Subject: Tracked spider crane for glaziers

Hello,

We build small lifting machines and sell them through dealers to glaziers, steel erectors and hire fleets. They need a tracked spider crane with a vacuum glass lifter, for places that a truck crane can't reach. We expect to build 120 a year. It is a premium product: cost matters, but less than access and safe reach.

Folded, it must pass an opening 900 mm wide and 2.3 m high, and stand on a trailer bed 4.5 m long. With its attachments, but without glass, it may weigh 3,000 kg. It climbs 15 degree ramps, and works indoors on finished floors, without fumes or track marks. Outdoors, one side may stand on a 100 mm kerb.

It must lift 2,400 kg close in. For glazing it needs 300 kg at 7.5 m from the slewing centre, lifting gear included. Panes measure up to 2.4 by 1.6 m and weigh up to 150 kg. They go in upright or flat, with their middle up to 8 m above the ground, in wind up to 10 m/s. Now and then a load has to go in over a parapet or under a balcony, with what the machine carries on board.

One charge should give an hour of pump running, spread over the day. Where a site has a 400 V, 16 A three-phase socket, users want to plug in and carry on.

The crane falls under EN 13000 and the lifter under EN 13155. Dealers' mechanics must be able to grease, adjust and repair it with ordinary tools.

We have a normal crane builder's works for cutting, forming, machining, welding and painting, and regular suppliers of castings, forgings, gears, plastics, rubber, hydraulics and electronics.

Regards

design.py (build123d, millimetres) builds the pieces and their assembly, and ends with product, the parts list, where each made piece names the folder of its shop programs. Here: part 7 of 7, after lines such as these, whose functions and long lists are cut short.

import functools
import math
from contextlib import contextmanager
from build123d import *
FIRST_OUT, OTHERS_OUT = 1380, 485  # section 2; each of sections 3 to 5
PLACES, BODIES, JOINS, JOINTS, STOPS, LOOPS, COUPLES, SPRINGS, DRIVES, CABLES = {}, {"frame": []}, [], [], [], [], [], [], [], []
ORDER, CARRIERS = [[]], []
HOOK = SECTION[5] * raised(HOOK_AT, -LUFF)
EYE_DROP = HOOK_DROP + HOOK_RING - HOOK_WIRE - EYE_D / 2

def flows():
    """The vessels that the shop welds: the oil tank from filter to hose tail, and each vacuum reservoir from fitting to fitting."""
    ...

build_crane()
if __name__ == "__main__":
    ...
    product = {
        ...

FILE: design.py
        # Supply rails; each one's negative goes back to the battery in a lead or core of its own, not through the frame
        #   24 V power: four 6 V 420 Ah batteries > 250 A fuse on the plus pole > master switch > main contactor > motor controller (300 A) > pump motor (4 kW, 200 A), in 35 mm2 leads
        #   24 V control, 20 A: master switch > control fuse beside it > stop board, which splits it in two
        #     electronics, 5 A fuse, 1.5 A drawn: controller with the sounder on a two-core lead from one of its outputs, display, radio receiver and, on the CAN harness, the frame's inclinometer, the slew encoder, the four leg nodes and the boom's junction box
        #     run, 10 A fuse, 7.8 A at most (four legs and dump): two relays in series > both contactors' coils and the track valves, and on through the harness to the other banks and the selectors
        #   Stop: each relay's coil has a safe output of the controller, a contact of the stop button and one of the receiver; the controller reads back both relays, and sets them again only on the reset button.
        #     Either relay stops both pumps, centres every spool and opens the dump section
        #   Leg node: swing switch in the deck, plunger switch, knee switch, foot load transducer, lamp; the limiter frees the boom only when all four legs are right out, locked and loaded
        #   Junction box: boom inclinometer, telescope selector, last-turns switch, parked jib, and through the reel the length sensor and the head's socket (searcher's inclinometer, or jib selector and hook limit)
        #   400 V 16 A: mains inlet > charger (24 V 50 A), and mains contactor > power pack motor; earth leads from the inlet to a screw each on the pack's back, its cover and the frame
        #   12 V 5 A, lifter: its own battery > vacuum board's fuse > charging socket, and switch > battery gauge, vacuum pump (3 A) and vacuum switches; enable button and release switch in series > release valves, with the pump cut off.
        #     The alarm has its own battery and the switches' second contacts
        # Oil, 29 l/min up to 65 bar and 11 l/min at 200 bar: pump > leg valves (legs, track width, dump to the filter) > track valves (tracks) > rotary joint > crane valves (slew, luff, telescopes, winch, jib) > return filter
        # Every cylinder has a holding valve on it and every hydraulic motor a spring-applied brake, which its own oil pressure opens
        # Vacuum, 0.6 bar, twice over: pump head > check valve > reservoir > two pads that lie crosswise
        "cables": CABLES,
        "order": ORDER[0],
        "carries": [{"on": ["Hook-1"], "newtons": 3000}],
        "tools": [{"on": "Hook-1", "at": list((HOOK * Pos(0, 0, -EYE_DROP)).position), "payload_kg": 300}],
        "show": [
            {"move": {"luff": 11, "hook swing": -11, "telescope 2": -OTHERS_OUT + 100}, "seconds": 1.5},
            {"move": {"slew": 60, "telescope 1": -500}, "seconds": 2},
            {"move": {"luff": 6, "hook swing": -6, "telescope 1": 60, "telescope 2": 800}, "seconds": 2},
            {"move": {"rotation lock": 25}, "seconds": 0.2},
            {"move": {"lifter rotation": 90}, "seconds": 1},
        ],
        "spec": {"grams": 2540000, "volts": 24, "watts": 4000, "flows": flows()},
    }
